Our contract sprayers want a six-rotor crop-spraying drone for small, steep and wet fields where a tractor can't go. It has to take 10 litres (10 kg) of liquid and put out at least 1.5 litres a minute. Take-off mass is 25 kg at most, everything included. Size each rotor for 82 N of lift at full power, and give me 12 minutes of hover from one battery. If one motor quits over a field, the aircraft has to come down under control. Customers already own the packs, so design around them: 12 cells, 44.4 V, 16 Ah, 152 x 195 x 75 mm, 4.1 kg, with an AS150 socket. They swap packs at the field edge, in gloves.

It travels in the back of a pickup, so packed it can't take more than 1.05 x 1.0 m of floor. One person gets it ready without tools and without loose parts to lose in the grass. It works in its own spray, with fertiliser and pesticide on everything, and it gets hard landings: count on 3 g with a full tank.

We'll build about 500 a year, and I'd like the parts to cost no more than €2,500 per aircraft without the battery. We're drone assemblers: two fitters with hand tools and a few jigs. Plastics, castings and metalwork come from local shops. We don't lay up composites, so carbon only as stock we can buy, and keep the moulds simple. Field repairs matter too: a bent arm should be swapped in a farm shed, not sent back to us.

**Design reasoning**

**What the loads are**

At 25 kg the aircraft weighs 245 N, so each rotor hovers at 41 N. Full power gives 6 × 82 = 492 N, twice the weight. Three cases size the structure: full lift on an arm, a 3 g landing with a full tank (25 × 9.81 × 3 / 4 = 184 N per leg), and one dead motor. In that last case the opposite rotor has to idle as well, and four rotors can lift 328 N.

**Span against the pickup bed**

The propellers are 657 mm across. With the motors on a 1,407 mm circle, neighbouring motors stand 703.5 mm apart and the tips clear by 46 mm. Even with the blades laid back, fixed arms would need about 1.5 m of floor, so the arms must move.

Plug-off arms pack small, but they are six loose parts with power connectors in wet grass. Arms that fold down would leave the nozzle bars about 14 mm off the ground. I fold them sideways about upright pivots, 327 mm from the centre, through 112°. Each arm then lies against the next, held by a clip on that arm's hinge. The folded plan is about 930 x 865 mm. Lift has no moment about an upright pivot, so it cannot fold an arm.

**Tank low, battery on the tank**

The tank hangs between the legs, and the battery lies on a tray on its deck. A battery on top of the hub would block the way to the electronics. Here it lifts 10 mm over four lips and slides out forwards; the cable gland above it leaves 31 mm. Its plug is also the isolator.

The tank hangs from clamps on the legs, which pass its sides anyway, so it needs no frame of its own. Tank, liquid and battery come to some 16 kg, or 39 N per clamp and 118 N at 3 g. One M4 screw per clamp closes it and also holds a brace to the next leg.

**A hub of two flat plates**

A cast hub would need a large tool for 500 pieces a year. Two laser-cut 6061 plates, 40 mm apart, do the job: 2 mm above, and 3 mm below where the legs hang. At the outer arm bolt, full lift makes 82 × 0.58 = 48 N·m, a push and pull of 48 / 0.0425 = 1.1 kN in the plates. Two M4 bolts per arm pass it on. The thinnest member is the tube wall: with its flats 34.5 mm apart it takes 1.4 kN, or 700 / (4 × 1.5) = 117 MPa in bearing.

Moulded clamp halves fill the space between tube and plates. The arm bolts cross a hollow tube, which their full torque would crush. In a farm shed somebody will pull them tight, and an arm that then fails in flight can bring the aircraft down on people. So aluminium takes the full torque from plate to plate: a spacer glued upright inside the arm at each bolt, and a ring in each clamp half, where 2 mm of nylon could give way. The lead passes beside the spacers, and the inner tube's bungs are only 3 mm thick to stay clear of them. At 2 N·m a bolt pulls about 2.5 kN, and a spacer of 7 x 4.3 mm presses 2,500 / 24 = 104 MPa on the tube's wall. At the bolt's least yield, 4 kN, it would be 167 MPa against the tube's 170, and a stronger bolt pulls harder. If overtightened bolts dent a trial tube, the spacers and rings must be wider. The M3 bolts beside the tube get 0.4 N·m over running torque; pulled tight, they can squeeze it by no more than the 0.6 mm between the clamp halves.

Once the cover is open, an arm comes off with four bolts and two plugs, plus a hose on the two spray arms and the satellite antenna on one of them.

**Arms in two materials**

The inner tube is an octagonal 6063 extrusion, 30 x 36 x 1.5 mm. Its flats seat the clamps and stop it turning. At the outer bolt hole it sees 48 N·m / 1.2 cm³ = 40 MPa. All-carbon arms would be lighter, but the price aim decides for aluminium here.

Outboard of the hinge I use bought carbon tube, 30 x 27 mm. It weighs 65 g against 113 g for the same tube in aluminium, which saves 0.29 kg per aircraft. If the section at its cross pin carried the whole moment it would see 36 MPa.

**Locking the fold**

The hinge carries 82 × 0.3765 = 31 N·m. On two pivot screws alone that is about 0.65 kN each, and any play would show at the rotor. An over-centre latch pulls on one side only. Instead, the hinge halves close into a round, and a threaded sleeve screws over both onto a 10° cone that wedges them. Its thread lets go after about four turns by hand; the sleeve then slides clear and stays on the arm.

The half shell under the thread is 2.25 mm thick, so I thicken it to 3.45 mm at the collar. Plain bending at full lift makes about 17 MPa there and 27 MPa where the thickening ends, against about 110 MPa for damp glass-filled nylon; twist and notches add to that. This joint gets the first load test.

**Drive**

The propeller takes 2.4 N·m at 92 N and 5,200 rpm, the controllers' limit. Scaled by lift, hover takes 1.07 N·m at 3,470 rpm and 82 N takes 2.1 N·m at 4,900 rpm. A 62 x 15 mm outrunner rated at 1.2 N·m, 2.5 peak, drives it directly without a reducer.

Lift leaves through the shaft's head and reaches the lower bearing by a circlip. Its groove is 0.2 mm deep: 82 / (π × 7.8 × 0.2) = 17 MPa. Two 688 bearings sit in the stator carrier, 17.5 mm between centres.

Each blade pulls outward with about 1.5 kN at top speed, or 1,500 / (8.1 × 9) = 21 MPa on its eye. The eye turns on a steel spacer clamped between holder and bridge, so no thread serves as the pivot.

**Power and wiring**

Hover takes 10.5 A per arm and 64 A in all with the pump. The arms have no fuses of their own, so a short in one can blow the pack's fuse and drop the aircraft. Each needs a fuse on the power board that clears before the pack's but passes the controllers' limit, 180 / 6 × (2.4 × 5,200) / (2.1 × 4,900) = 36 A, and more as the pack runs down; its type has to be worked out. Full lift draws 180 A, which the pack's 100 A time-lag fuse passes for seconds only.

Arm leads run inside the tubes, gripped by rubber bungs, with slack at the fold. Walls on foam, bunged tubes and a cable gland close the hub against spray.

**Spray circuit**

Liquid runs from the tank through a 5 L/min pump, a flow meter and a tee. Two 6 mm hoses then pass a strainer each and go up the legs to nozzles under the side motors. Two nozzles at 0.85 L/min give 1.7 L/min. A full boom would add mass and have to fold as well.

**How the pieces are made**

- Arm fittings, used six or twelve times, come to 3,000 to 6,000 a year. That pays for moulds, in PA6-GF30 except for the clips, which are plain PA6. The sleeve's thread is cut afterwards, which keeps an unscrewing core out of its tool.
- Pods and lids are die-cast, because they hold the motor and cool the controller. All need draft.
- Cover and walls are ASA, for sunlight.
- The tank is rotationally moulded HDPE, a cheap tool for 500 hollow bodies. Its sixteen inserts sit in blind pockets, so no screw pierces the wall.
- Plates, tray and pump carrier are laser-cut.
- Stators with their magnet rings, pump, controllers, radio, nozzles and fittings are bought.

**Landing gear**

If the skids slide freely, 184 N at 133 mm bends a leg with 24.5 N·m at its bolt hole. The 18 x 1.2 mm tube then sees 132 MPa even without help from the socket, against about 240 at yield. A landing on one skid doubles it to 264 MPa, which is too much. Foam cushions take the ground.

**Assembly and service**

The fitters build the bottom plate with its legs, then the board, clamps and top plate. Arms are built aside with their drives, slid in, bolted and plugged in through the top opening. The tank, with its pump and tray fitted, is then lifted between the legs, before controller, cover and blades. Six screws open the cover, and once the controller's deck and its posts are off, the power board comes out through the 138 mm hatch.

**Check against the brief**

- Take-off mass, 25 kg: missed. The pieces add up to about 15.7 kg, so a full tank makes 25.7 kg. At 25 kg it carries about 9.3 litres. The pieces must lose 0.7 kg, plus what the fuses and any thicker legs add; how much the cast pods and lids, hub plates and inner arms can give has to be worked out, and it may raise the price.
- 10 litres: the tank holds a little over that below its deck by my sections; a fill test must confirm it.
- 1.5 L/min: met by the nozzle ratings, 1.7.
- 82 N per rotor: met by calculation on torque; hinge and blades to be load-tested.
- 12 minutes: 80 % of 16 Ah at 64 A gives 12.0 at 25 kg, but at 25.7 kg only about 11.5, so it is missed with a full tank until the weight is off. No reserve beyond the last fifth of the pack; to be tested.
- One motor out: lift is enough at 61 N per rotor, but torque is 1.6 N·m, above the rating. It must land at once; control to be tested. With four rotors left, any tilt toward the dead arm also turns the aircraft, so the flight controller needs a mode that gives up the heading; that has to be worked out first. Not met where a short stops the motor, until the arms have their fuses.
- Given pack: met for size and socket; the swap in gloves is to be tested.
- Packed size: met, 930 x 865 mm.
- No tools, no loose parts: met for folding. The arms go in one after another, and only friction holds the stowed blades.
- Spray and chemicals: to be tested. The hub plates are still bare aluminium under stainless bolts and need anodising before that.
- 3 g landing: the legs hold by calculation if all four touch down together; uneven landings, the lower hub plate, leg sockets, clamps and tees to be drop-tested. For one-skid landings the legs need a thicker wall, unless a sum shows that the tank's clamps relieve them enough.
- Shed repair: met for an arm by calculation, with its M4 bolts at 2 N·m; a swap with these and the M3 bolts pulled tight is to be tried.
- €2,500: not costed; the parts must be priced and added up before release. Aluminium inner arms, flat plates, two nozzles and shared moulds serve it.

The model below still lacks the arm fuses and anodised hub plates, its legs are not yet shown to stand a landing on one skid, and it is still too heavy. I won't release it for flight without the fuses and a controller mode for a dead motor, nor for sale as a 10-litre machine until the weight is off.

design.py (build123d, millimetres) builds the pieces and their assembly, and ends with product, the parts list, where each made piece names the folder of its shop programs. Its other words: bodies: what moves as one, the first standing still; joins: how the copies of a body hold; joints: a tree, each at 0 in the pose drawn; stops: copies that meet at the end of a range; order: each copy with the way it comes from, and how far; show: about six seconds of the product at work; slings: cloth or cord fast to two bodies; carries: the load of its use; yearly: how many are made in a year; spec: the ratings, loads, sizes and flows of such a product; drives: what moves each axis; tools: tool points with their payload; balances: it walks, flies, swims or balances; harnesses: wires and cables with their ends, holds and runs, cut to length. Part 1 of 4:

FILE: design.py
"""Hexacopter crop sprayer, 10 litres, with arms that fold round the hub."""

import math
from functools import cache

from build123d import *


# ---- Layout: arms 1 to 6 run counter-clockwise from +x; the filler is at +y
ARM_ANGLES = range(0, 360, 60)
ARM_Z = 450  # arm axes above the floor
MOTOR_R = 1407 / 2
DRAFT = 0.6  # degrees, on mouldings
LEAN = math.tan(math.radians(DRAFT))
SHUT_OFF = 4  # degrees, where one half of a mould closes on the other
SHUT_LEAN = math.tan(math.radians(SHUT_OFF))
CAST_DRAFT = 1.5
M3_CLEAR, M4_CLEAR, M4_CLOSE = 3.4, 4.5, 4.3

# ---- Hub
HUB_GAP, TOP_T, BOTTOM_T = 40, 2, 3
FLOOR_Z, CEILING_Z = ARM_Z - HUB_GAP / 2, ARM_Z + HUB_GAP / 2
UNDER_Z, TOP_Z = FLOOR_Z - BOTTOM_T, CEILING_Z + TOP_T
LOBE_R, LOBE_W, NOTCH_R = 144, 56, 111
NOTCH_ANGLES, END_ANGLES = (30, 150, 210, 330), (90, 270)
PLATE_CORNER = 2
HATCH_AF = 138  # the board comes out through it
SPACER_R = 98
TAB_X, TAB_Y = 110, 80  # corners of the bottom plate that carry the legs
BIG_GROMMET, SMALL_GROMMET = (20, 4.5, 25), (12, 3.6, 15)  # hole, bore, flange; slit, they close on their cables
SPRAY_WAY, ANTENNA_WAY = (0, -80), (65, 38)
GLAND_D, GLAND_THREAD, GLAND_AF, GLAND_H, GLAND_NUT, GLAND_WIRE = 25, 9, 30, 30, (32, 6), 7.6  # M25 x 1.5, for the battery lead
WALL_T, WALL_BOSS_D, WALL_BOSS_H, WALL_PILOT = 2.5, 6, 10, 2.4
WALL_SCREW_IN, WALL_SCREW_ALONG, WALL_LAP = 5, 16, 2.5
ROOT_IN, ROOT_OUT, ROOT_W, ROOT_WALL, ROOT_BOSS_D = 85, 141, 50, 2.2, 7.6
ROOT_BOLTS = ((137, 19.5), (137, -19.5))
ARM_BOLTS = ((122, 0), (92, 0))  # M4 in close holes: they pin the hollow tube to both plates
ARM_SPACER_D = 7  # spacers and rings take the arm bolts' full torque from plate to plate
ROOT_DOWELS, DOWEL_D, DOWEL_L, DOWEL_HOLE = ((96, 20), (96, -20)), 3, 30, 2.98
ROOT_NIP, ROOT_LEAD_IN = 0.04, 0.6  # the bolts squeeze each half this far onto the tube
CLAMP_GAP = 0.3  # each half of a split clamp stops this short of the middle
COVER_AF, COVER_T, COVER_EAVE, COVER_SHOULDER, COVER_H = 145, 2, 20, 30, 36
COVER_RIDGE_W, COVER_RIDGE_L, COVER_TIP = 42, 90, 7
COVER_PANEL = (27, 80, 0.5)
COVER_SCREW_R, COVER_EAR_R, COVER_EAR_ARC, COVER_EAR_T = 76, 81, 40, 2.5
GASKET_T, GASKET_SET, LIMITER_D = 1.5, 1, 6  # free, and squeezed until the screws' limiters bear
WALL_H = HUB_GAP - GASKET_SET  # the walls stand on foam, so that the plates bear on the root clamps

# ---- Arm and hinge: x runs outward from the pivot, y is the side that the arm folds to
OCT_W, OCT_H, OCT_TOP, OCT_SIDE, OCT_WALL, OCT_CORNER = 30, 36, 16, 14, 1.5, 2.5
OCT_SEAT_CORNER = 2  # in the mouldings that hold the inner tube
PIVOT_R, PIVOT_Y, FOLD = 327, 19.5, 112
PIVOT_D, PIVOT_L, PIVOT_HEAD, PIVOT_THREAD = 6, 5, 11, 5
INSERT_HOLE, INSERT_L = 6.4, 9.5  # for an M5 heat-set insert, 7.1 over its knurl
SEAT_START, SEAT_FLOOR, SEAT_FACE, SEAT_WALL = -60, -12, -9, 2.5
SEAT_BOLTS, SEAT_FLAT = (-46, -20), 20.2
STOP_Y, GUSSET_X = 24.5, -22
LUG_IN, LUG_OUT, LUG_R = 21.5, 26, 7
EAR_IN, EAR_OUT, EAR_R, EAR_BOSS_IN = 16, 21.4, 6.5, 11.4
FLANGE_X, COLLAR_X, SLEEVE_X, THREAD_END, HEAD_END = 5, 9, 10, 39, 63
SHELL_D = 40  # between bulkhead and collar
THREAD_D, THREAD_ROOT, THREAD_PITCH, THREAD_TURNS, BARREL_D = 41, 38.6, 4, 4, 34
HAUNCH_L, HAUNCH_BLENDS = 5, (0.8, 4)  # the seat's half shell thickens toward the collar, where lift bends it most
SLEEVE_MOUTH, SLEEVE_LEAD_IN = THREAD_PITCH, 0.5  # the sleeve is plain over that haunch
THREAD_ANGLE, THREAD_CREST, GROOVE_TIP, THREAD_PLAY = 60, 1.1, 1.3, 0.3
THREAD_CHAMFER = 1  # at both ends of the sleeve's thread, which runs out blunt
NOSE_R, NOSE_ANGLE, FLANK_PLAY = 18.5, 10, 0.16  # the sleeve stops short of the collar, on a cone that wedges the hinge shut
TUBE_D, TUBE_BORE, TUBE_START, TUBE_L = 30, 27, 20, 312
MOUTH_D = 35.2  # the barrel beyond the seat's shell
CROSS_PIN_X, CROSS_PIN_D, CROSS_PIN_L, CROSS_PIN_HOLE = 45, 4, 35, 3.95  # through head and tube; the sleeve keeps it in
WIRE_SLOT, WIRE_ASIDE = 13, 8
BUNG_T, INNER_BUNG_T, BUNG_BORE, BUNG_SQUEEZE = 5, 3, 7.8, 0.2
ARM_TIE_R, ARM_TIE_W, ARM_TIE_T = 495, 4.8, 1.3  # on arm 5
SLEEVE_D, SLEEVE_END_D, SLEEVE_FLUTES, SLEEVE_TURNS = 45, 39, 24, 9
CLIP_AT, CLIP_REACH, CLIP_L, CLIP_T, CLIP_H = (1, -33), 51, 70, 5.5, 34
CLIP_BARREL, CLIP_JAW, CLIP_MOUTH, CLIP_LUG_R, CLIP_LUG_OUT, CLIP_SWING = 8, 5.2, 27, 5, 20.5, (-14, 142)
CLIP_STOP = (5.5, 8.5)  # the web that stops the clip where it catches the next arm

# ---- Drive: z from the arm axis, x outward from the motor axis
POD_R, POD_H, POD_WALL, POD_ROOF, NECK_W = 36, 18, 1.8, 2.5, 38
NECK_X = PIVOT_R + TUBE_START + TUBE_L - MOTOR_R  # the tube ends here
SADDLE_X, SADDLE_D = -85, 35
SADDLE_BANDS, BAND_W, BAND_H = (-83, -63.5, -49), 3, 0.6
PEG_X, PEG_D, PEG_PLAY = -66, 5, 0.05  # cast in the saddle; it sets the motor's axis upright on the tube
SADDLE_SCREWS = [(x, y) for x in (-77.5, -69.5) for y in (-20.5, 20.5)]
SADDLE_EAR, POD_EAR_T, LID_EAR_T, POD_GAP = (16, 48), 6, 6.5, GASKET_SET / 2
LID_H, FIN_H, FIN_T, FIN_PITCH, WAY_W = 12, 6, 1.8, 6, 11
LID_SCREWS, BOSS_D, POD_THREAD = ((19, 23), (19, -23)), 7, 9
ESC_SIZE, ESC_X, ESC_EAR_T = (42, 38, 12), -9, 2
HEAT_PAD_T, HEAT_PAD_SET = 2, 1.4  # free, and squeezed between the controller and the finned lid
LID_FLOOR = POD_WALL - LID_H
ESC_Z = LID_FLOOR + HEAT_PAD_SET
ESC_TOP = ESC_Z + ESC_SIZE[2]
ESC_SCREWS = ((ESC_X, 23.5), (ESC_X, -23.5))
LEAD_X, LEAD_HOLE = 25.5, 10  # phase leads
MOTOR_D, MOTOR_TOP, BASE_T = 70, 46, 2.5
MOTOR_PCD, PILOT_D, PILOT_L = 27, 19, 1.5
STATOR_D, STATOR_BORE, STATOR_Z, STATOR_H, SLOTS, POLES = 62, 36, 24, 15, 24, 28
STATOR_TOP = STATOR_Z + STATOR_H
WINDING_H, AIR_GAP, RING_BORE = 2.5, 0.35, 67
BELL_T, BELL_BOSS_D, BELL_SPIGOT, RACE_D = 2.5, 35, 1.5, 10.4
SHAFT_D, BEARING_D, BEARING_W = 8, 16, 5  # bearing 688-2RS, with C3 clearance for its tight seat
BEARING_SEAT = BEARING_D - 0.015  # N7
BEARING_ZS = (POD_H - PILOT_L, STATOR_TOP - BEARING_W)
SHAFT_HEAD_D, SHAFT_HEAD_H, SHAFT_END = 11, 2, 14
GROOVE_D, GROOVE_W, CIRCLIP_T = 7.6, 0.9, 0.8  # DIN 471
HOLDER_T, HOLDER_SQUARE, HOLDER_SIDE = 8, 19, 28
HOLDER_TOP = MOTOR_TOP + HOLDER_T
BLADE_PIVOT, BLADE_SCREW, BLADE_SCREW_CLEAR = 20.5, 5, 5.2
BLADE_PIN, BLADE_PIN_L, BLADE_PIN_SEAT, BLADE_BORE = 8, 12, 8.02, 8.1  # a steel spacer, clamped between holder and bridge
WASHER_D, WASHER_BORE, WASHER_T = 16, 8.4, 0.5
WAVE_D, WAVE_T, WAVE_FREE, WAVE_SEAT, BLADE_FLOAT = 13, 0.25, 1.2, (13.5, 0.5), 0.35  # the friction spring lies under the root, clear of the lift
BLADE_ROOT_W, BLADE_ROOT_T, BLADE_ROOT_L, BLADE_EYE_D, BLADE_EYE_T, BLADE_EYE_RELIEF = 16, 5.4, 26, 20, 9, 2.5
BRIDGE_L, BRIDGE_W, BRIDGE_T, BRIDGE_POCKET, SCALLOP_R = 84, 16, 3, (76, 11, 0.7), 3.2
BLADE_Z = HOLDER_TOP + BLADE_FLOAT + WASHER_T + BLADE_EYE_T / 2
BRIDGE_Z = BLADE_Z + BLADE_EYE_T / 2 + WASHER_T
BLADE_PIN_DEPTH = HOLDER_TOP + BLADE_PIN_L - BRIDGE_Z
# From the pivot; leading edge, trailing edge; pitch angle; thickness; trailing land; camber
BLADE_ROWS = (
    (10, 6.5, -6.5, 0, 4.4, 3, 0), (22, 7.5, -7.5, 3, 4.8, 2.8, 0), (34, 10.5, -9.5, 12, 4.6, 2, 0.3),
    (47, 14, -14.5, 19, 4.4, 1.2, 0.8), (62, 16.5, -20, 20, 4.3, 0.9, 1.4), (80, 18, -23, 18, 4.2, 0.8, 1.7),
    (102, 18.5, -23, 15, 4, 0.8, 1.7), (128, 18.5, -21.5, 12.5, 3.7, 0.8, 1.6), (156, 17.5, -19.5, 10.5, 3.4, 0.8, 1.5),
    (186, 16, -17.5, 9, 3.1, 0.8, 1.3), (216, 14, -15, 8, 2.7, 0.8, 1.1), (246, 11.5, -12, 7, 2.3, 0.8, 0.9),
    (277, 9, -9.5, 6, 2, 0.8, 0.6), (308, 6, -6.5, 5.5, 1.6, 0.8, 0.4))
ROTOR_SET = (-2, 6, -4, 3, 1, -5)
BLADE_SET = ((4, 0), (-1, -1), (2, 1), (0, -3), (0, 3), (-2, 2))

# ---- Landing gear: a leg's own z runs up its axis, from the underside of the hub
LEG_X, LEG_Y, SPLAY, LEG_D, LEG_WALL = 95, 56, 19, 18, 1.2
SKID_L, CUSHION_D, CUSHION_BORE, CUSHION_L, CUSHION_FROM = 496, 30, 17, 164, 79
SKID_Z = CUSHION_D / 2
LEG_RUN = (UNDER_Z - SKID_Z) / math.cos(math.radians(SPLAY))
SKID_X = LEG_X + LEG_RUN * math.sin(math.radians(SPLAY))
LEG_TOP, LEG_L, LEG_BOLT = -5, 421.5, -26
COLLAR_D, SOCKET_D, SOCKET_L, SOCKET_T = 25, 24, 36, 7
SOCKET_FLANGE, SOCKET_SHIFT = (34, 44), -2.5
SOCKET_SCREWS = [(x, y) for x in (-14, 8) for y in (-17, 17)]
TEE_L, TEE_H, TEE_SCREW, TEE_WEB, TEE_BOSS_D, TEE_BOSS_H, TEE_PILOT = 44, 38, 16.5, 3.5, 7.5, 10, 3
LEDGE_Z, NUT_HEAD_T = 220, 1
CLAMP_DOWN = (UNDER_Z - LEDGE_Z - NUT_HEAD_T) / math.cos(math.radians(SPLAY))
CLAMP_X = LEG_X + CLAMP_DOWN * math.sin(math.radians(SPLAY))
CLAMP_H, CLAMP_SLIT, CLAMP_EARS, CLAMP_SCREW = 16, 2, 10, (17, 6)
CLAMP_TAB_L, CLAMP_TAB_W, CLAMP_TAB_T = 32, 42, 4
CLAMP_TAB_SCREWS = ((-26, -15), (-26, 15))
BRACE_D, BRACE_THREAD = 8, 12
BRACE_L = 2 * LEG_Y - CLAMP_EARS

# ---- Tank. Its frame lies one edge radius inside the skin: height, half width, front, rear, front and rear bevel
TANK_FRAME = ((147, 62, -62, 100, 22, 35), (175, 120, -128, 168, 45, 80), (205, 146, -168, 214, 57, 104), (290, 112, -135, 176, 40, 78))
TANK_EDGE, TANK_WALL, TANK_BLEND = 12, 3, 6
TANK_BOTTOM = TANK_FRAME[0][0] - TANK_EDGE
DECK_Z, DECK_W = 283, 182
SCOOP_X, SCOOP_R, SCOOP_FLARE = 169, 43, 13  # round each leg, down to its ledge
FILLER_AT, FILLER_TILT, FILLER_D, FILLER_MOUTH, FILLER_L = (0, 202, 334), 12, 90, 79, 128
NECK_L, NECK_COLLAR, NECK_SPIGOT = 20.5, 3.5, 83  # the threaded neck is spin-welded on the spout
FILLER_PITCH, FILLER_TURNS, FILLER_ANGLE = 5, 4, 30  # trapezoidal thread
NECK_ROOT, NECK_CREST, NECK_TURNS, NECK_FLANK_PLAY = 85.2, 1.4, 2, 0.17
CAP_MINOR, CAP_MAJOR, CAP_GROOVE, CAP_RELIEF, CAP_LEAD_IN = NECK_ROOT + 0.6, FILLER_D + 0.6, 1.6, -4.5, 1.8
CAP_D, CAP_H, CAP_T, CAP_GRIPS = 97, 21, 3, 12
CAP_STUD_D, CAP_PILOT, CAP_PILOT_L = 8, 2.7, 7.5
SEAL_T, SEAL_SET, SEAL_D = 2, 1.7, 87.2
TETHER_W, TETHER_T, TETHER_OUT = 15, 1.5, 62
TANK_INSERT_D, TANK_INSERT_L, TRAY_COLLAR = 7, 10, 3.5  # blind pockets in the unbroken wall, for heat-set inserts
PLATE_SIZE, PLATE_UP = (80, 40, 0.5), 27  # the data plate, and its middle above the tank's belt
TRAY_W, TRAY_FRONT, TRAY_REAR, TRAY_T = 170, -107, 121, 2
TONGUE_Y, TONGUE_ROOT, TONGUE_TIP = -162, 78, 34
TRAY_Z = DECK_Z + TRAY_COLLAR
LIP_XS, LIP_H, LIP_BEND, LIP_RELIEF = (46, 62), 12, 2, 2.5  # four lips stop the battery fore and aft
TRAY_SCREWS = [(x, y) for x in (-74, 74) for y in (-99, 113)]
VENT_Y, VENT_D, VENT_HOLE, BARB_L = -136, 19, 10, 7.5
BUSH_T, BUSH_SQUEEZE = 1.5, 0.3  # the rubber bush that seals the vent
BATTERY_SIZE, BATTERY_Y = (152, 195, 75), 7
TRAY_TOP, BATTERY_PAD, PAD_XS = TRAY_Z + TRAY_T, (12, 180, 2), (-65, 0, 65)
BATTERY_Z = TRAY_TOP + BATTERY_PAD[2]
STRAP_YS, STRAP_W, STRAP_T = (-22, 36), 25, 2
PLUG_AT, PLUG_SIZE, PLUG_NOSE = (66, -116, 317), (25, 12, 30), (20, 9, 14)  # AS150

# ---- Spray circuit
CARRIER_T, CARRIER_BEND, CARRIER_W, CARRIER_FRONT, CARRIER_REAR = 3, 3, 108, -96, 58
CARRIER_Z = TANK_BOTTOM - NUT_HEAD_T
WING_X, WING_LOW, WING_HIGH = 150, 74, 98
CARRIER_SCREWS = [(x, y) for x in (-44, 44) for y in (-40, 48)]
OUTLET_Y, OUTLET_HOLE, OUTLET_D, OUTLET_L = -20, 14, 26, 26
OUTLET_BOSS_H, OUTLET_THREAD, OUTLET_PITCH, OUTLET_STUD, OUTLET_AF = 10, 13.157, 1.337, 7, 17  # G1/4
PUMP_AT, PUMP_D, PUMP_H, PORT_Z, PUMP_PORT = (0, -123, 48), 46, 96, 62, (36, 20)
PUMP_SCREWS, FOOT_T = [(x, z) for x in (-31, 31) for z in (86, 118)], 3
METER_AT, METER_L, METER_D, METER_SCREWS = (24, 14, 116), 56, 30, (-20, 20)
BRANCH_Y, BRANCH_L = 56, 44
FITTING_D, HOSE_D, LINE_D = 14, 8, 6
STRAINER_X, STRAINER_Y, STRAINER_D, STRAINER_PORT = 135, -131, 46, (9, 30)
STRAINER_LOW, STRAINER_TOP, STRAINER_SCREW_Z = 46, 72, 90
STEM_X, STEM_D, STEM_L, STEM_FOOT_D, STEM_FOOT_L, STEM_STUD = 20, 14, 138, 20, 50, 10
STUD_L, STUD_NECK, STUD_RELIEF, STEM_CONE, STEM_THREAD, STEM_BOSS_D = 12.5, 7.7, 2.5, 8, 12, 20
BAR_D, BAR_L, BAR_FLAT, BAR_END = 14, 80, 5, 4
STEM_END_Z = -LID_H - FIN_H - STEM_L
NOZZLE_D, NOZZLE_L, NOZZLE_SPREAD, NOZZLE_TIP_D, NOZZLE_RISE = 10, 42, 16, 13, 22
NOZZLE_Y = -(STEM_FOOT_D + NOZZLE_D) / 2

# ---- Electronics
BOARD_AF, BOARD_T, BOARD_POST, DECK_POST = 108, 1.6, 8, 20
POST_R, POST_ANGLES = 54, (90, 210, 330)
BOARD_Z = FLOOR_Z + BOARD_POST
POWER_R, POWER_ASIDE, SIGNAL_ASIDE, LINK_ANGLE, LINK_R, SPRAY_PEG_Y = 48, 6.5, -7, 150, 50, -52.5  # sockets on the board
BATTERY_PADS, BATTERY_HOLE = ((-5, 0), (5, 0)), 6  # for 16 mm2 wire
SHELF_Z, SHELF_T, PAD_T = BOARD_Z + BOARD_T + DECK_POST, 2, 3
CONTROLLER_SIZE, RECEIVER_SIZE, RECEIVER_AT = (40, 54, 21), (18, 34, 10), (32, -9)
CONTROLLER_Z = SHELF_Z + SHELF_T + PAD_T
MAST_R, MAST_D, MAST_FROM, MAST_L, MAST_GRIP = 154, 6, 21, 60, 14
FOOT_W, FOOT_WALL, FOOT_SCREW_Y, FOOT_EARS = 13, 3, -23, 10
ANTENNA_D, ANTENNA_H, ANTENNA_Z = 59, 14, 527
AERIALS, AERIAL_D, AERIAL_L = ((119, -27), (-119, 27)), 10, 50  # the radio's two aerials point down from the bottom plate
SMA_D, SMA_PITCH, SMA_AF, SMA_FLANGE, SMA_STUD, SMA_NUT = 6.35, 0.706, 8, 2, 11, 2  # SMA bulkhead, 1/4-36

UP = (Align.CENTER, Align.CENTER, Align.MIN)
CUT = Mode.SUBTRACT


def polar(angle, r, aside=0.0):
    """The point r out along a ray, and so far to its left."""
    c, s = math.cos(math.radians(angle)), math.sin(math.radians(angle))
    return r * c - aside * s, r * s + aside * c


SPACERS = [polar(a + 30, SPACER_R) for a in ARM_ANGLES]
POSTS = [polar(a, POST_R) for a in POST_ANGLES]
COVER_SCREWS = [polar(a, COVER_SCREW_R) for a in ARM_ANGLES]
HUB_BOLTS = [polar(a, *p) for a in ARM_ANGLES for p in ROOT_BOLTS]
HUB_ARM_BOLTS = [polar(a, *p) for a in ARM_ANGLES for p in ARM_BOLTS]
HUB_DOWELS = [polar(a, *p) for a in ARM_ANGLES for p in ROOT_DOWELS]
MOTOR_SCREWS = [polar(a, MOTOR_PCD / 2) for a in range(45, 360, 90)]
HOLDER_SCREWS = [(x * HOLDER_SQUARE / 2, y * HOLDER_SQUARE / 2) for x in (-1, 1) for y in (-1, 1)]
BLADE_PIVOTS = ((BLADE_PIVOT, 0), (-BLADE_PIVOT, 0))
LEG_SIDES = ((1, -1), (1, 1), (-1, -1), (-1, 1))
HUB_SOCKET_SCREWS = [(sx * (LEG_X + x), sy * LEG_Y + y) for sx, sy in LEG_SIDES for x, y in SOCKET_SCREWS]
LEDGE_SCREWS = [(sx * (CLAMP_X + x), sy * LEG_Y + y) for sx, sy in LEG_SIDES for x, y in CLAMP_TAB_SCREWS]
LEVEL = Plane.XY.rotated((0, SPLAY, 0))  # the horizontal, as a leg sees it
FILLER = Location(FILLER_AT, (-FILLER_TILT, 0, 0))
# Half of a wall, from a lobe's corner to its middle on +x
CORNER_RUN = (Vector(polar(-30, LOBE_R, LOBE_W / 2)), Vector(NOTCH_R, 0))
END_RUN = (CORNER_RUN[0], Vector(CORNER_RUN[0].X, 0))


def on_wall(run, along, inward):
    way = (run[1] - run[0]).normalized()
    p = run[0] + way * along + Vector(-way.Y, way.X) * inward
    return p.X, p.Y


def wall_screws(run):
    x, y = on_wall(run, WALL_SCREW_ALONG, WALL_SCREW_IN)
    return (x, y), (x, -y)


WALL_SCREWS = [polar(a, *p) for run, angles in ((CORNER_RUN, NOTCH_ANGLES), (END_RUN, END_ANGLES)) for a in angles for p in wall_screws(run)]


# ---------------------------------------------------------------- features
def pin(d, a, b, draft=0.0):
    """A cylinder from a to b; with draft it narrows toward b."""
    way = Vector(b) - Vector(a)
    plane, less = Plane(a, z_dir=way), way.length * math.tan(math.radians(draft))
    return Solid.make_cone(d / 2, d / 2 - less, way.length, plane) if draft else Solid.make_cylinder(d / 2, way.length, plane)


def rod(d, a, b, draft=0.0, mode=Mode.ADD):
    add(pin(d, a, b, draft), mode=mode)


def posts(d, points, z0, z1, draft=0.0, mode=Mode.ADD):
    add([pin(d, (x, y, z0), (x, y, z1), draft) for x, y in points], mode=mode)


def holes(d, points, z0, z1, draft=0.0):
    posts(d, points, z0, z1, draft, CUT)


def circles(d, points):
    with Locations(*points):
        Circle(d / 2, mode=CUT)


def outline(points, plane=Plane.XY, corner=0.0):
    """A closed polygon as a sketch, with rounded corners."""
    points = list(points)
    if sum(a[0] * b[1] - b[0] * a[1] for a, b in zip(points, points[1:] + points[:1])) < 0:
        points.reverse()
    with BuildSketch(plane) as sketch:
        Polygon(*points, align=None)
        if corner:
            fillet(sketch.vertices(), corner)
    return sketch.sketch


def both_sides(points, across="x"):
    """Half an outline and its mirror image."""
    other = [(-x, y) if across == "x" else (x, -y) for x, y in reversed(points)]
    return list(points) + [p for p in other if p not in points]


def turned(profile, axis=Axis.Z, mode=Mode.ADD):
    """Revolves (radius, place along the axis) points about z or x."""
    section = outline(profile, Plane.XZ) if axis == Axis.Z else outline([(x, r) for r, x in profile])
    revolve(section.faces(), axis, mode=mode)


def block(x0, x1, y0, y1, z0, z1, draft=0.0, corner=0.0, mode=Mode.ADD):
    """A box; with draft it narrows from z0 toward z1."""
    base = outline([(x0, y0), (x1, y0), (x1, y1), (x0, y1)], Plane.XY.offset(z0), corner).face()
    extrude(base if z1 > z0 else -base, abs(z1 - z0), taper=draft, mode=mode)


def octagon(grow=0.0):
    """The inner tube's section as (y, z) points, grown all round."""
    bevel = math.atan2(OCT_H - OCT_SIDE, OCT_W - OCT_TOP)
    top, side = OCT_TOP / 2 + grow * math.tan(bevel / 2), OCT_SIDE / 2 + grow * math.tan(math.pi / 4 - bevel / 2)
    w, h = OCT_W / 2 + grow, OCT_H / 2 + grow
    return both_sides([(top, -h), (w, -side), (w, side), (top, h)])


def hexagon(across_flats):
    """Flats toward the arms."""
    return [polar(a + 30, across_flats / math.sqrt(3)) for a in ARM_ANGLES]


def tube(d, bore, z0, z1):
    with BuildPart() as length:
        with BuildSketch(Plane.XY.offset(z0)):
            Circle(d / 2)
            if bore:
                Circle(bore / 2, mode=CUT)
        extrude(amount=z1 - z0)
    return length.part


# ---------------------------------------------------------------- hub
def hub_outline(tabs=False):
    points = []
    for a in ARM_ANGLES:
        points += [polar(a, LOBE_R, -LOBE_W / 2), polar(a, LOBE_R, LOBE_W / 2)]
        if a + 30 in NOTCH_ANGLES:
            points.append(polar(a + 30, NOTCH_R))
    with BuildSketch() as plate:
        add(outline(points))
        if tabs:
            Rectangle(2 * TAB_X, 2 * TAB_Y)
        fillet(plate.vertices(), PLATE_CORNER)
        circles(M3_CLEAR, HUB_BOLTS + SPACERS)
        circles(M4_CLOSE, HUB_ARM_BOLTS)
    return plate.sketch


CLINCH_HOLE = 4.2


def make_top_plate():
    with BuildPart() as plate:
        with BuildSketch():
            add(hub_outline())
            add(outline(hexagon(HATCH_AF), corner=8), mode=CUT)
            circles(3.2, WALL_SCREWS)
            circles(CLINCH_HOLE, COVER_SCREWS)
        extrude(amount=TOP_T)
    return plate.part


SINK_D = 6.8  # for ISO 10642 M3


def make_bottom_plate(drilled=True):
    with BuildPart() as plate:
        with BuildSketch():
            add(hub_outline(tabs=True))
            circles(M4_CLEAR, HUB_SOCKET_SCREWS)
            circles(M3_CLEAR, POSTS)
            circles(GLAND_D + 0.2, [(0, 0)])
            circles(BIG_GROMMET[0], [SPRAY_WAY])
            circles(SMALL_GROMMET[0], [ANTENNA_WAY])
            circles(SMA_D + 0.15, AERIALS)
        extrude(amount=BOTTOM_T)
        if drilled:
            holes(SINK_D, SPACERS, 0, (SINK_D - M3_CLEAR) / 2, draft=45)
            holes(DOWEL_HOLE, HUB_DOWELS, 0, BOTTOM_T)
    return plate.part


def wall_pins(run):
    return [pin(WALL_PILOT, (x, y, 0), (x, y, -WALL_BOSS_H), DRAFT) for x, y in wall_screws(run)]


def wall_plan(run):
    """Each end turns in and laps over a root clamp's flange."""
    way, out = (run[1] - run[0]).normalized(), Vector(polar(-30, 1))
    back, tip = ROOT_OUT + 0.05, ROOT_W / 2 - WALL_LAP
    along = (back - Vector(on_wall(run, 0, WALL_T)).dot(out)) / way.dot(out)
    points = [on_wall(run, 0, 0), polar(-30, LOBE_R, tip), polar(-30, back, tip), on_wall(run, along, WALL_T)]
    if run is CORNER_RUN:
        points = [(NOTCH_R, 0), *points, (NOTCH_R - WALL_T / way.Y, 0)]
    return outline(both_sides(points, "y"))


def hub_wall(run):
    """A wall that hangs from the top plate (z = 0) by two bosses and presses on its gasket."""
    with BuildPart() as wall:
        top = wall_plan(run).face()
        foot = Face(top.outer_wire().offset_2d(-WALL_H * LEAN, Kind.INTERSECTION)).moved(Pos(0, 0, -WALL_H))
        loft([top, foot], ruled=True)
        web = [on_wall(run, WALL_SCREW_ALONG + a, b) for a, b in ((-2, 1), (2, 1), (2, WALL_SCREW_IN), (-2, WALL_SCREW_IN))]
        for side in (1, -1):
            extrude(-outline([(x, side * y) for x, y in web]).face(), WALL_BOSS_H, taper=DRAFT)
        posts(WALL_BOSS_D, wall_screws(run), 0, -WALL_BOSS_H, DRAFT)
        add(wall_pins(run), mode=CUT)
    return wall.part


def make_corner_wall():
    return hub_wall(CORNER_RUN)


def make_end_wall():
    return hub_wall(END_RUN)


def wall_gasket(run):
    with BuildPart() as gasket:
        extrude(wall_plan(run), GASKET_T)
    return gasket.part


def make_corner_gasket():
    return wall_gasket(CORNER_RUN)


def make_end_gasket():
    return wall_gasket(END_RUN)


def make_root_clamp():
    """Half of the saddle that holds an inner tube between the plates."""
    top, w = HUB_GAP / 2, OCT_W / 2
    with BuildPart() as clamp:
        shell = both_sides([(w + ROOT_WALL + OCT_SIDE / 2 * SHUT_LEAN, CLAMP_GAP), (w + ROOT_WALL, OCT_SIDE / 2 + 0.7), (OCT_TOP / 2 + 1.4, top)])
        extrude(outline(shell, Plane.YZ.offset(ROOT_IN)), ROOT_OUT - ROOT_IN)
        block(ROOT_IN, ROOT_OUT - 1, -ROOT_W, ROOT_W, CLAMP_GAP, top, DRAFT, mode=Mode.INTERSECT)
        block(ROOT_OUT - 2.5, ROOT_OUT, -ROOT_W / 2, ROOT_W / 2, CLAMP_GAP, top, DRAFT)
        posts(ROOT_BOSS_D, ROOT_BOLTS + ROOT_DOWELS, CLAMP_GAP, top, DRAFT)
        add(root_seat(), mode=CUT)
        holes(M3_CLEAR + 0.2, ROOT_BOLTS + ROOT_DOWELS, top, 0, DRAFT)
        holes(ARM_SPACER_D, ARM_BOLTS, top, 0, DRAFT)  # a ring presses into each
    return clamp.part


def root_seat():
    """The tube's seat: it grips by roof and bevels, its sides lean clear, and it flares at its mouth."""
    def section(x, grow):
        side = (OCT_SIDE + grow) / 2 - ROOT_NIP
        half = [(OCT_W / 2 + grow + side * SHUT_LEAN, 0), (OCT_W / 2 + grow, side), ((OCT_TOP + grow) / 2, OCT_H / 2 - ROOT_NIP + grow)]
        with BuildSketch(Plane.YZ.offset(x)) as arch:
            add(outline(both_sides(half)))
            fillet(arch.vertices().filter_by_position(Axis.Y, CLAMP_GAP, OCT_H), OCT_SEAT_CORNER)
        return arch.sketch.face()

    with BuildPart() as seat:
        loft([section(0, 0), section(ROOT_OUT - 1.3, 0), section(ROOT_OUT + 1.3, 2 * ROOT_LEAD_IN), section(2 * ROOT_OUT, 2 * ROOT_LEAD_IN)], ruled=True)
    return seat.part


def cover_body(inset=0.0):
    """A hexagonal hipped roof with a raised ridge."""
    flat, tip, ridge = COVER_AF / 2, COVER_AF / math.sqrt(3), COVER_RIDGE_W / 2
    with BuildPart() as roof:
        extrude(outline(hexagon(COVER_AF - 2 * inset)), COVER_H, taper=2)
        gable = [(flat + 1, 0), (flat + 1, COVER_EAVE - inset), (ridge + 4 - inset / 2, COVER_SHOULDER - inset), (ridge - inset / 2, COVER_H - inset)]
        extrude(outline(both_sides(gable), Plane.XZ), tip + 1, both=True, mode=Mode.INTERSECT)
        hips = [(tip, 0), (tip, COVER_TIP - 1.25 * inset), (COVER_RIDGE_L / 2 - inset / 3, COVER_H - inset)]
        extrude(outline(both_sides(hips), Plane.YZ), tip + 1, both=True, mode=Mode.INTERSECT)
        fillet([e for e in roof.edges() if e.center().Z > 0.5], 1 if inset else 2.5)
    return roof.part


def cover_rim():
    with BuildSketch() as rim:
        with PolarLocations(COVER_EAR_R - COVER_EAR_ARC, 6):
            Circle(COVER_EAR_ARC)
    return rim.sketch


def make_cover():
    with BuildPart() as cover:
        add(cover_body())
        extrude(cover_rim(), COVER_EAR_T)
        add(cover_body(COVER_T), mode=CUT)
        w, length, depth = COVER_PANEL
        block(-w / 2, w / 2, -length / 2, length / 2, COVER_H - depth, COVER_H, corner=2, mode=CUT)
        posts(LIMITER_D, COVER_SCREWS, 0, -GASKET_SET, 3)
        holes(M3_CLEAR, COVER_SCREWS, -GASKET_SET, COVER_EAR_T)
    return cover.part


def make_cover_gasket():
    with BuildPart() as gasket:
        with BuildSketch():
            add(cover_rim())
            add(outline(hexagon(COVER_AF), corner=2.5))
            add(outline(hexagon(HATCH_AF + 0.5), corner=8), mode=CUT)
            circles(LIMITER_D + 0.5, COVER_SCREWS)
        extrude(amount=GASKET_T)
    return gasket.part


# ---------------------------------------------------------------- arm and hinge
INNER_END = PIVOT_R + SEAT_FLOOR
INNER_HOLES = [(x, M4_CLOSE) for x, y in ARM_BOLTS] + [(PIVOT_R + x, M3_CLEAR) for x in SEAT_BOLTS]


def make_inner_tube():
    with BuildPart() as arm:
        with BuildSketch(Plane.YZ.offset(ROOT_IN)):
            add(outline(octagon(), corner=OCT_CORNER))
            add(outline(octagon(-OCT_WALL), corner=OCT_CORNER - OCT_WALL), mode=CUT)
        extrude(amount=INNER_END - ROOT_IN)
        for x, d in INNER_HOLES:
            holes(d, [(x, 0)], -OCT_H, OCT_H)
    return arm.part


def make_arm_spacer():
    """Stands inside the inner tube, round an arm bolt."""
    return tube(ARM_SPACER_D, M4_CLOSE, OCT_WALL - OCT_H / 2, OCT_H / 2 - OCT_WALL)


def make_clamp_ring():
    """Takes an arm bolt's pull through the roof of a root clamp."""
    return tube(ARM_SPACER_D, M4_CLOSE, OCT_H / 2, HUB_GAP / 2)


def make_outer_tube():
    """Along z, with its top toward -x."""
    peg = MOTOR_R + PEG_X - PIVOT_R
    with BuildPart() as arm:
        add(tube(TUBE_D, TUBE_BORE, TUBE_START, TUBE_START + TUBE_L))
        rod(CROSS_PIN_D, (-TUBE_D, 0, CROSS_PIN_X), (TUBE_D, 0, CROSS_PIN_X), mode=CUT)
        rod(PEG_D, (-TUBE_D, 0, peg), (0, 0, peg), mode=CUT)
    return arm.part


def make_inner_bung():
    """Shuts an end of the inner tube and grips the arm's lead, clear of bolts and spacers."""
    with BuildPart() as bung:
        with BuildSketch():
            add(outline(octagon(BUNG_SQUEEZE - OCT_WALL), corner=OCT_CORNER - OCT_WALL + BUNG_SQUEEZE))
            circles(BUNG_BORE, [(WIRE_ASIDE, 0)])
        extrude(amount=INNER_BUNG_T)
    return bung.part


def make_outer_bung():
    """Shuts the outer tube toward the pod and grips the lead."""
    return tube(TUBE_BORE + 2 * BUNG_SQUEEZE, BUNG_BORE, 0, BUNG_T)


def make_arm_tie():
    with BuildPart() as tie:
        add(tube(TUBE_D + 2 * ARM_TIE_T, TUBE_D, -ARM_TIE_W / 2, ARM_TIE_W / 2))
        block(TUBE_D / 2 + 0.2, TUBE_D / 2 + 5.6, -4, 4, -4, 4, corner=1)  # its head hangs under the tube
    return tie.part


def slab(section, x0, x1):
    """A (y, z) section drawn from x0 to x1; both ends lean in from the parting at y = 0."""
    far = 50
    with BuildPart() as length:
        with BuildSketch(Plane.YZ.offset(x0 - 1)):
            add(section)
        extrude(amount=x1 - x0 + 2)
        extrude(outline(both_sides([(x0, 0), (x0 + far * LEAN, far), (x1 - far * LEAN, far), (x1, 0)], "y")), far, both=True, mode=Mode.INTERSECT)
    return length.part


def cheeks(plan, edge_view):
    """A pair of plates above and below the arm's axis; edge_view is the upper one's (y, z) outline."""
    far = 50
    with BuildPart() as pair:
        extrude(plan, far)
        extrude(outline(edge_view, Plane.YZ), far, both=True, mode=Mode.INTERSECT)
        mirror(about=Plane.XY)
    return pair.part


def lugs(plan, inner, outer):
    """Cheeks that thin away from the parting at y = 0."""
    far = 50
    return cheeks(plan, both_sides([(0, inner), (far, inner + far * LEAN), (far, outer - far * LEAN), (0, outer)]))


def eye_plan(centre, r, points):
    with BuildSketch() as plan:
        add(outline(points))
        with Locations(centre):
            Circle(r)
    return plan.sketch


def disc(d, side=0):
    """A circle, or its half on one side of y = 0."""
    with BuildSketch() as section:
        Circle(d / 2)
        if side:
            Rectangle(d, d + 2, align=(Align.MIN if side > 0 else Align.MAX, Align.CENTER), mode=Mode.INTERSECT)
    return section.sketch


def seat_core(start=SEAT_START):
    """The socket for the inner tube, and the window for the wires behind it."""
    with BuildPart() as core:
        mouth = outline(octagon(0.05 + (SEAT_FLOOR - start) * LEAN), Plane.YZ.offset(start), OCT_SEAT_CORNER)
        loft([mouth.face(), outline(octagon(0.05), Plane.YZ.offset(SEAT_FLOOR), OCT_SEAT_CORNER).face()], ruled=True)
        extrude(outline(octagon(-OCT_WALL), Plane.YZ.offset(SEAT_FLOOR), 2), SEAT_FACE + 0.3 - SEAT_FLOOR)
    return core.part


SEAT_TOP = OCT_H / 2 + SEAT_WALL + 0.1


def thread_turn(d, tip, turns=1.0, foot=THREAD_ROOT - 0.6, pitch=THREAD_PITCH, angle=THREAD_ANGLE):
    """A stretch of right-hand thread about z, from +x on: tip wide at diameter d, and wider toward its foot."""
    flank = abs(d - foot) / 2 * math.tan(math.radians(angle / 2))
    section = outline(both_sides([(foot / 2, tip / 2 + flank), (d / 2, tip / 2)], "y"), Plane.XZ)
    with BuildPart() as turn:
        with BuildLine():
            Helix(pitch, turns * pitch, d / 2)
        sweep(section.faces(), is_frenet=True)
    return turn.part


SLEEVE_PLACE = Location((SLEEVE_X, 0, 0), (0, 90, 0))


def nose_radius(x):
    return NOSE_R + (THREAD_END - x) * math.tan(math.radians(NOSE_ANGLE))


def lock_land(side, start):
    """Half of the round that the sleeve closes over; it ends in the cone."""
    back = THREAD_END - 6
    with BuildPart() as land:
        add(slab(disc(THREAD_ROOT, side), start, THREAD_END))
        turned([(nose_radius(back), back), (nose_radius(THREAD_END + 1), THREAD_END + 1), (THREAD_D / 2, THREAD_END + 1)], Axis.X, CUT)
    return land.part


def half_shell():
    """The seat's land and its collar, with a blended haunch between them."""
    steps = ((COLLAR_X, THREAD_D), (COLLAR_X + HAUNCH_L, THREAD_ROOT))
    slope = (THREAD_D - THREAD_ROOT) / 2 / HAUNCH_L
    with BuildPart() as shell:
        add(lock_land(-1, COLLAR_X - 1))
        add(slab(disc(SLEEVE_D, -1), COLLAR_X - 3, COLLAR_X))
        haunch = [(COLLAR_X - 1, 0), (COLLAR_X - 1, THREAD_D / 2 + slope), (COLLAR_X + HAUNCH_L, THREAD_ROOT / 2), (COLLAR_X + HAUNCH_L, 0)]
        revolve(outline(haunch, Plane.XZ).faces(), Axis.X, 180)
        for (x, d), r in zip(steps, HAUNCH_BLENDS):
            fillet(shell.edges().sort_by_distance((x, -d / 2, 0))[0], r)
    return shell.part


def clip_flank(x):
    """Where the side of a clip that is swung out crosses x."""
    swing = math.radians(CLIP_SWING[1])
    return CLIP_AT[1] + (x - CLIP_AT[0]) * math.tan(swing) - CLIP_T / 2 / math.cos(swing)


def make_hinge_seat(drilled=True):
    """Inner half of the hinge: socket, bulkhead, pivot lugs, clip lugs with their stop, and a threaded half shell."""
    (top, h), (w, side) = octagon(SEAT_WALL)[3], octagon(SEAT_WALL)[2]
    cx, cy = CLIP_AT
    with BuildPart() as seat:
        add(half_shell())
        add(slab(disc(SHELL_D, -1), SEAT_FLOOR + 1, COLLAR_X - 1))
        clip_plan = eye_plan(CLIP_AT, CLIP_LUG_R, [(cx - CLIP_LUG_R - 1, 0), (cx - CLIP_LUG_R, cy), (cx + CLIP_LUG_R, cy), (cx + CLIP_LUG_R + 1, 0)])
        add(lugs(clip_plan, CLIP_H / 2 + cy * LEAN, CLIP_LUG_OUT))
        add(lugs(outline([(SEAT_FLOOR + 1, 0), (SEAT_FLOOR + 1, -3), (LUG_R, -3), (LUG_R, 0)]), BARREL_D / 2 + 1, LUG_OUT))
        near, far = CLIP_STOP
        web = [(near + cy * LEAN, -1), (near, clip_flank(near)), (far, clip_flank(far)), (far - cy * LEAN, -1)]
        add(lugs(outline(web), -1, CLIP_LUG_OUT))
        rod(BARREL_D + 0.1, (SEAT_FLOOR, 0, 0), (THREAD_END + 1, 0, 0), mode=CUT)
        add(slab(outline(both_sides([(0, -SEAT_TOP), (top, -h), (w, -side), (w, side), (top, h), (0, SEAT_TOP)])), SEAT_START, SEAT_FLOOR + 1))
        bulkhead = [(-SHELL_D / 2 - 0.5, 9), (-11, LUG_IN - 0.5), (0, LUG_IN + 2), (STOP_Y, LUG_IN + 1.5)]
        add(slab(outline(both_sides(bulkhead, "y")), SEAT_FLOOR - 0.3, SEAT_FACE + STOP_Y * LEAN))
        pivot_plan = eye_plan((0, PIVOT_Y), LUG_R, [(SEAT_FLOOR - 0.3, 0), (LUG_R + 0.3, 0), (LUG_R, PIVOT_Y), (0, PIVOT_Y + LUG_R), (SEAT_FLOOR - 0.3 + STOP_Y * LEAN, STOP_Y)])
        add(lugs(pivot_plan, LUG_IN, LUG_OUT))
        add(lugs(outline([(GUSSET_X - 1, 0), (SEAT_FLOOR + 1, 0), (SEAT_FLOOR + 1, STOP_Y), (GUSSET_X + 2, STOP_Y), (GUSSET_X, STOP_Y - 2)]), h - 3, h - 0.5))
        add(seat_core(), mode=CUT)
        flat = both_sides([(0, SEAT_FLAT), (w, SEAT_FLAT - w * LEAN), (w, SEAT_TOP + 1)])  # under the bolts' heads and nuts
        for x in SEAT_BOLTS:
            for up in (1, -1):
                extrude(outline([(y, up * z) for y, z in flat], Plane.YZ.offset(x)), 4, both=True, mode=CUT)
        ridge = thread_turn(THREAD_D, THREAD_CREST, 0.5)
        add([SLEEVE_PLACE * Location((0, 0, SLEEVE_MOUTH + (k + 0.5) * THREAD_PITCH - FLANK_PLAY), (0, 0, 180)) * ridge for k in range(THREAD_TURNS)])
        if drilled:
            holes(M3_CLEAR, [(x, 0) for x in SEAT_BOLTS] + [CLIP_AT], -LUG_OUT, LUG_OUT)
            holes(PIVOT_D + 0.1, [(0, PIVOT_Y)], -LUG_OUT, LUG_OUT)
    return seat.part


TUBE_SEAT = TUBE_D + 0.1  # with its glue line


def head_core():
    """The way for the wires, and the tube's seat as moulded, with its lead-in."""
    mouth, nose = TUBE_SEAT / 2 - 0.04, FLANGE_X - 1
    with BuildPart() as core:
        turned([(0, nose), (mouth - (HEAD_END - nose) * LEAN, nose), (mouth, HEAD_END - 0.5), (mouth + 0.4, HEAD_END),
                (mouth + 1, HEAD_END + 25), (0, HEAD_END + 25)], Axis.X)
    return core.part


def ear_pin(side, past=0.0):
    """Cores an insert's hole, which is then drilled."""
    return pin(INSERT_HOLE - 0.3 + 2 * past * LEAN, (0, PIVOT_Y, side * (EAR_OUT + past)), (0, PIVOT_Y, side * (EAR_BOSS_IN - 0.5)), DRAFT)


EAR_HEEL = [(FLANGE_X, 0), (FLANGE_X + 1, 0)]


def ear_plan():
    rim = PIVOT_Y + EAR_R
    return eye_plan((0, PIVOT_Y), EAR_R, [*EAR_HEEL, (FLANGE_X + 1, rim), (0, rim), (-3, PIVOT_Y - 5)])


def make_hinge_head(drilled=True):
    """Outer half of the hinge: a barrel on the tube, a land that the sleeve closes over, and two ears."""
    rim = PIVOT_Y + EAR_R
    with BuildPart() as head:
        add(slab(disc(BARREL_D), FLANGE_X, THREAD_END + 2))
        add(slab(disc(MOUTH_D), THREAD_END + 0.6, HEAD_END))
        add(lock_land(1, FLANGE_X + 1))
        add(slab(outline(both_sides([(0, EAR_OUT), (rim, EAR_OUT - rim * LEAN)], "y")), FLANGE_X, COLLAR_X))
        past = rim + 1
        add(cheeks(ear_plan(), [*((y, EAR_IN + abs(y - PIVOT_Y) * LEAN) for y in (0, PIVOT_Y, past)), (past, EAR_OUT - past * LEAN), (0, EAR_OUT)]))
        # bosses for the long inserts: the pockets beside them open toward -y, and their faces lean with the mould's step
        boss = eye_plan((0, PIVOT_Y), EAR_R - 0.1, [*EAR_HEEL, (FLANGE_X + 1, PIVOT_Y), (FLANGE_X - 0.5, PIVOT_Y)])
        add(cheeks(boss, [*((y, EAR_BOSS_IN + (y - PIVOT_Y) * SHUT_LEAN) for y in (0, past)), (past, EAR_IN + 1), (0, EAR_IN + 1)]))
        add([ear_pin(side) for side in (1, -1)], mode=CUT)
        add(head_core(), mode=CUT)
        slot = [(5, WIRE_SLOT / 2), (rim, WIRE_SLOT / 2 + 0.5)]
        extrude(outline(both_sides(slot, "y"), Plane.YZ), TUBE_START - 1, mode=CUT)  # the wires swing out here as the arm folds
        if drilled:
            holes(INSERT_HOLE, [(0, PIVOT_Y)], -EAR_OUT, EAR_OUT)
            rod(TUBE_SEAT, (TUBE_START, 0, 0), (HEAD_END, 0, 0), mode=CUT)
            holes(CROSS_PIN_HOLE, [(CROSS_PIN_X, 0)], -MOUTH_D, MOUTH_D)
    return head.part


SLEEVE_L = HEAD_END - SLEEVE_X
SLEEVE_THREAD, SLEEVE_RELIEF, SLEEVE_RIBS = SLEEVE_MOUTH + THREAD_TURNS * THREAD_PITCH, 26, 34
SLEEVE_MINOR, SLEEVE_MAJOR, RELIEF_D = THREAD_ROOT + THREAD_PLAY, THREAD_D + THREAD_PLAY, THREAD_D + 0.4
SLEEVE_CORE = [(SLEEVE_MINOR / 2 - 0.1, 0), *((nose_radius(SLEEVE_X + z), z) for z in (SLEEVE_RELIEF, THREAD_END - SLEEVE_X)),
               (MOUTH_D / 2 + 0.15, SLEEVE_L)]

def make_lock_sleeve(threaded=True):  # its thread is cut after moulding
    r = SLEEVE_D / 2
    with BuildPart() as sleeve:
        with BuildSketch(Plane.XZ):
            with BuildLine():
                inside = Polyline(*reversed(SLEEVE_CORE), (r, 0), (r - 0.3, SLEEVE_RIBS - 8))
                TangentArc(inside @ 1, (SLEEVE_END_D / 2, SLEEVE_L), tangent=inside % 1)
                Line((SLEEVE_END_D / 2, SLEEVE_L), inside @ 0)
            make_face()
        revolve(axis=Axis.Z)
        with PolarLocations(0, SLEEVE_FLUTES, start_angle=180 / SLEEVE_FLUTES):
            rod(2.4, (r - 0.7, 0, 0), (r - 0.7, 0, SLEEVE_RIBS), DRAFT)  # grip ribs
        if threaded:
            minor, relief = SLEEVE_MINOR / 2, RELIEF_D / 2
            turned([(0, 0), (relief + SLEEVE_LEAD_IN, 0), (relief, SLEEVE_LEAD_IN), (relief, SLEEVE_MOUTH), (minor, SLEEVE_MOUTH + THREAD_CHAMFER),
                    (minor, SLEEVE_THREAD - THREAD_CHAMFER), (relief, SLEEVE_THREAD), (relief, SLEEVE_RELIEF), (0, SLEEVE_RELIEF)], mode=CUT)
            groove = thread_turn(SLEEVE_MAJOR, GROOVE_TIP, 1)
            for k in range(THREAD_TURNS + 1):
                add(Location((0, 0, SLEEVE_MOUTH + (k - 0.5) * THREAD_PITCH), (0, 0, 180)) * groove, mode=CUT)
    return sleeve.part


def clip_pin(side, reach=CLIP_H / 2):
    """Half of the clip's bore, which widens from the middle."""
    return pin(3.1, (0, 0, 0), (0, 0, side * reach), -DRAFT)


def make_arm_clip():
    """The fork that swings out to hold the next arm when folded."""
    h, jaw = CLIP_H / 2, TUBE_D / 2 + CLIP_JAW
    with BuildPart() as clip:
        with BuildSketch(Plane.XZ):
            add(outline(both_sides([(0, h), (8, h), (24, h - 6), (CLIP_REACH - 10, h - 4)], "y")))
            with Locations((CLIP_REACH, 0)):
                Circle(jaw)
            add(outline(both_sides([(CLIP_REACH + 6, CLIP_MOUTH / 2 + CLIP_JAW - 1), (CLIP_L - 1, jaw), (CLIP_L, jaw - 3)], "y")))
            circles(TUBE_D, [(CLIP_REACH, 0)])
            add(outline(both_sides([(CLIP_REACH, CLIP_MOUTH / 2), (CLIP_REACH + 9, CLIP_MOUTH / 2), (CLIP_L, jaw - 3), (CLIP_L + 3, jaw - 3)], "y")), mode=CUT)
            add(outline(both_sides([(6, h - 3.5), (24, h - 10), (CLIP_REACH - jaw - 0.5, h - 10)], "y"), corner=2), mode=CUT)
        extrude(amount=CLIP_T / 2, both=True)
        posts(CLIP_BARREL, [(0, 0)], -h, h)
        add([clip_pin(side) for side in (1, -1)], mode=CUT)
    return clip.part


# ---------------------------------------------------------------- drive
def pod_plan(inset=0.0):
    """The teardrop of the pod."""
    r, x, y = POD_R - inset, NECK_X + inset, NECK_W / 2 - inset * 0.6
    touch = polar(math.degrees(math.atan2(y, x) - math.acos(r / math.hypot(x, y))), r)
    with BuildSketch() as plan:
        with BuildLine():
            Polyline(touch, (x, y), (x, -y), (touch[0], -touch[1]))
            ThreePointArc((touch[0], -touch[1]), (r, 0), touch)
        make_face()
    return plan.sketch


def pod_body(height, inset=0.0):
    """From the parting up, or down for the lid."""
    with BuildPart() as body:
        extrude(pod_plan(inset), abs(height), dir=(0, 0, height))
        draft(body.faces().filter_by(Plane.XY, reverse=True), Plane.XY if height > 0 else -Plane.XY, CAST_DRAFT)
        fillet(body.edges().group_by(Axis.Z)[-1 if height > 0 else 0], 1 if inset else 2)
    return body.part


def pod_half(height, roof, ear):
    """The shell that pod and lid have in common, with half of the tube clamp."""
    side = math.copysign(1, height)
    middle = (SADDLE_SCREWS[0][0] + SADDLE_SCREWS[-1][0]) / 2
    with BuildPart() as half:
        rod(SADDLE_D, (SADDLE_X, 0, 0), (0, 0, 0))
        block(SADDLE_X, NECK_X + 2.4, -POD_R, POD_R, side * POD_GAP, side * SADDLE_D, CAST_DRAFT, mode=Mode.INTERSECT)
        block(middle - SADDLE_EAR[0] / 2, middle + SADDLE_EAR[0] / 2, -SADDLE_EAR[1] / 2, SADDLE_EAR[1] / 2, side * POD_GAP, side * ear, CAST_DRAFT, 3)
        add(pod_body(height))
        add(pod_room(height, roof), mode=CUT)
        add(lid_bosses(height - side * (roof - 0.5)))
        split(bisect_by=Plane.XY.offset(side * POD_GAP), keep=Keep.TOP if side > 0 else Keep.BOTTOM)
    return half.part


def pod_room(height, roof, reach=SADDLE_X):
    side = math.copysign(1, height)
    with BuildPart() as room:
        rod(TUBE_D, (reach, 0, 0), (0, 0, 0))
        block(reach - 1, NECK_X + 0.4, -POD_R, POD_R, 0, side * SADDLE_D, CAST_DRAFT, mode=Mode.INTERSECT)
        add(pod_body(height - side * roof, POD_WALL))
        way = both_sides([(WAY_W, 0), (WAY_W - 3, side * 9)])  # for the wires
        extrude(outline(way, Plane.YZ.offset(NECK_X - 1)), 5)
    return room.part


def lid_bosses(root):
    """Two bosses that run into the wall, from their root to the parting."""
    with BuildPart() as bosses:
        for x, y in LID_SCREWS:
            out, r = math.degrees(math.atan2(y, x)), math.hypot(x, y)
            corners = [polar(out, along, side * half) for along, half, side in ((r - BOSS_D / 2, 3.2, 1), (POD_R + 4, 7, 1), (POD_R + 4, 7, -1), (r - BOSS_D / 2, 3.2, -1))]
            base = outline(corners, Plane.XY.offset(root), 3).face()
            loft([base, Face(base.outer_wire().offset_2d(-abs(root) * math.tan(math.radians(CAST_DRAFT)))).moved(Pos(0, 0, -root))], ruled=True)
        posts(2 * POD_R - POD_WALL - 0.6, [(0, 0)], 0, root, CAST_DRAFT, Mode.INTERSECT)
    return bosses.part


def saddle_band(x):
    """A low rib over the saddle."""
    r, half = SADDLE_D / 2, BAND_W / 2
    with BuildPart() as band:
        turned([(r - 0.3, x - half), (r + BAND_H, x - half + BAND_H), (r + BAND_H, x + half - BAND_H), (r - 0.3, x + half)], Axis.X)
        split(bisect_by=Plane.XY.offset(POD_GAP), keep=Keep.TOP)
    return band.part


def make_motor_pod(drilled=True):
    ceiling = POD_H - POD_ROOF
    with BuildPart() as pod:
        add(pod_half(POD_H, POD_ROOF, POD_EAR_T))
        posts(BOSS_D, ESC_SCREWS, ceiling + 0.5, ESC_TOP, CAST_DRAFT)
        rod(PEG_D - PEG_PLAY, (PEG_X, 0, TUBE_D / 2 + 0.5), (PEG_X, 0, TUBE_BORE / 2), CAST_DRAFT)
        rod(PEG_D - PEG_PLAY - 0.11, (PEG_X, 0, TUBE_BORE / 2), (PEG_X, 0, TUBE_BORE / 2 - 0.8), 30)
        add([saddle_band(x) for x in SADDLE_BANDS])
        holes(PILOT_D - 2, [(0, 0)], ceiling, POD_H)
        holes(LEAD_HOLE, [(LEAD_X, 0)], ceiling, POD_H)
        if drilled:
            for points, z in ((LID_SCREWS, 0), (ESC_SCREWS, ESC_TOP)):
                holes(3, points, z, z + POD_THREAD)
                holes(2.5, points, z, z + POD_THREAD + 2)
            holes(M3_CLEAR, SADDLE_SCREWS, 0, POD_EAR_T)
            holes(M4_CLEAR, MOTOR_SCREWS, ceiling, POD_H)
            holes(PILOT_D, [(0, 0)], ceiling, POD_H)
    return pod.part


def make_pod_lid(drilled=True):
    low = -LID_H - FIN_H
    with BuildPart() as lid:
        add(pod_half(-LID_H, POD_WALL, LID_EAR_T))
        for k in range(-4, 5):  # cooling fins
            y = k * FIN_PITCH
            start, end = ((-40, 33), (-40, 32), (-40, 30), (-36, 14), (-25, 13))[abs(k)]
            block(start, end, y - FIN_T / 2, y + FIN_T / 2, -LID_H + 0.5, low, CAST_DRAFT)
        block(STEM_X - FIN_T, STEM_X + FIN_T, -17, 17, -LID_H + 0.5, low, CAST_DRAFT)  # leads a knock on the stem toward the screws
        posts(STEM_BOSS_D, [(STEM_X, 0)], -LID_H + 0.5, low, CAST_DRAFT)
        posts(STEM_D + 1, [(STEM_X, 0)], LID_FLOOR - 0.5, low + STUD_L, CAST_DRAFT)
        holes(STEM_STUD - 2, [(STEM_X, 0)], low, 0, CAST_DRAFT)
        if drilled:
            holes(STEM_STUD, [(STEM_X, 0)], low, 0)  # takes a nozzle stem or a plug
            holes(M3_CLEAR, LID_SCREWS, -LID_H, 0)
            holes(3, SADDLE_SCREWS, -LID_EAR_T, 0)
    return lid.part


def make_pod_gasket():
    """Runs round the rim, and along both sides of the tube in the clamp's slit."""
    with BuildPart() as gasket:
        with BuildSketch():
            add(pod_plan())
            add(outline(both_sides([(SADDLE_X, SADDLE_D / 2), (NECK_X, SADDLE_D / 2)], "y")))
            add(pod_plan(POD_WALL + 1), mode=CUT)
            add(outline(both_sides([(SADDLE_X, TUBE_D / 2), (NECK_X + 5, TUBE_D / 2)], "y")), mode=CUT)
        extrude(amount=GASKET_T)
    return gasket.part


def make_stator_carrier():
    low, top, seat, base = BEARING_ZS[0], STATOR_TOP, BEARING_SEAT / 2, POD_H + BASE_T
    with BuildPart() as carrier:
        turned([(seat + 0.3, low), (PILOT_D / 2 - 0.3, low), (PILOT_D / 2 - 0.025, low + 0.3), (PILOT_D / 2 - 0.025, POD_H), (MOTOR_D / 2, POD_H), (MOTOR_D / 2, base),
                (STATOR_BORE / 2 + 2, base), (STATOR_BORE / 2 + 2, STATOR_Z), (STATOR_BORE / 2 - 0.02, STATOR_Z), (STATOR_BORE / 2 - 0.02, top - 0.5), (STATOR_BORE / 2 - 0.5, top),
                (seat + 0.3, top), (seat, top - 0.3), (seat, top - BEARING_W), (seat - 1, top - BEARING_W),
                (seat - 1, low + BEARING_W), (seat, low + BEARING_W), (seat, low + 0.3)])
        holes(4, MOTOR_SCREWS, POD_H, POD_H + POD_THREAD)
        holes(3.3, MOTOR_SCREWS, POD_H, POD_H + POD_THREAD + 2)
        holes(LEAD_HOLE, [(LEAD_X, 0)], POD_H, base)
    return carrier.part
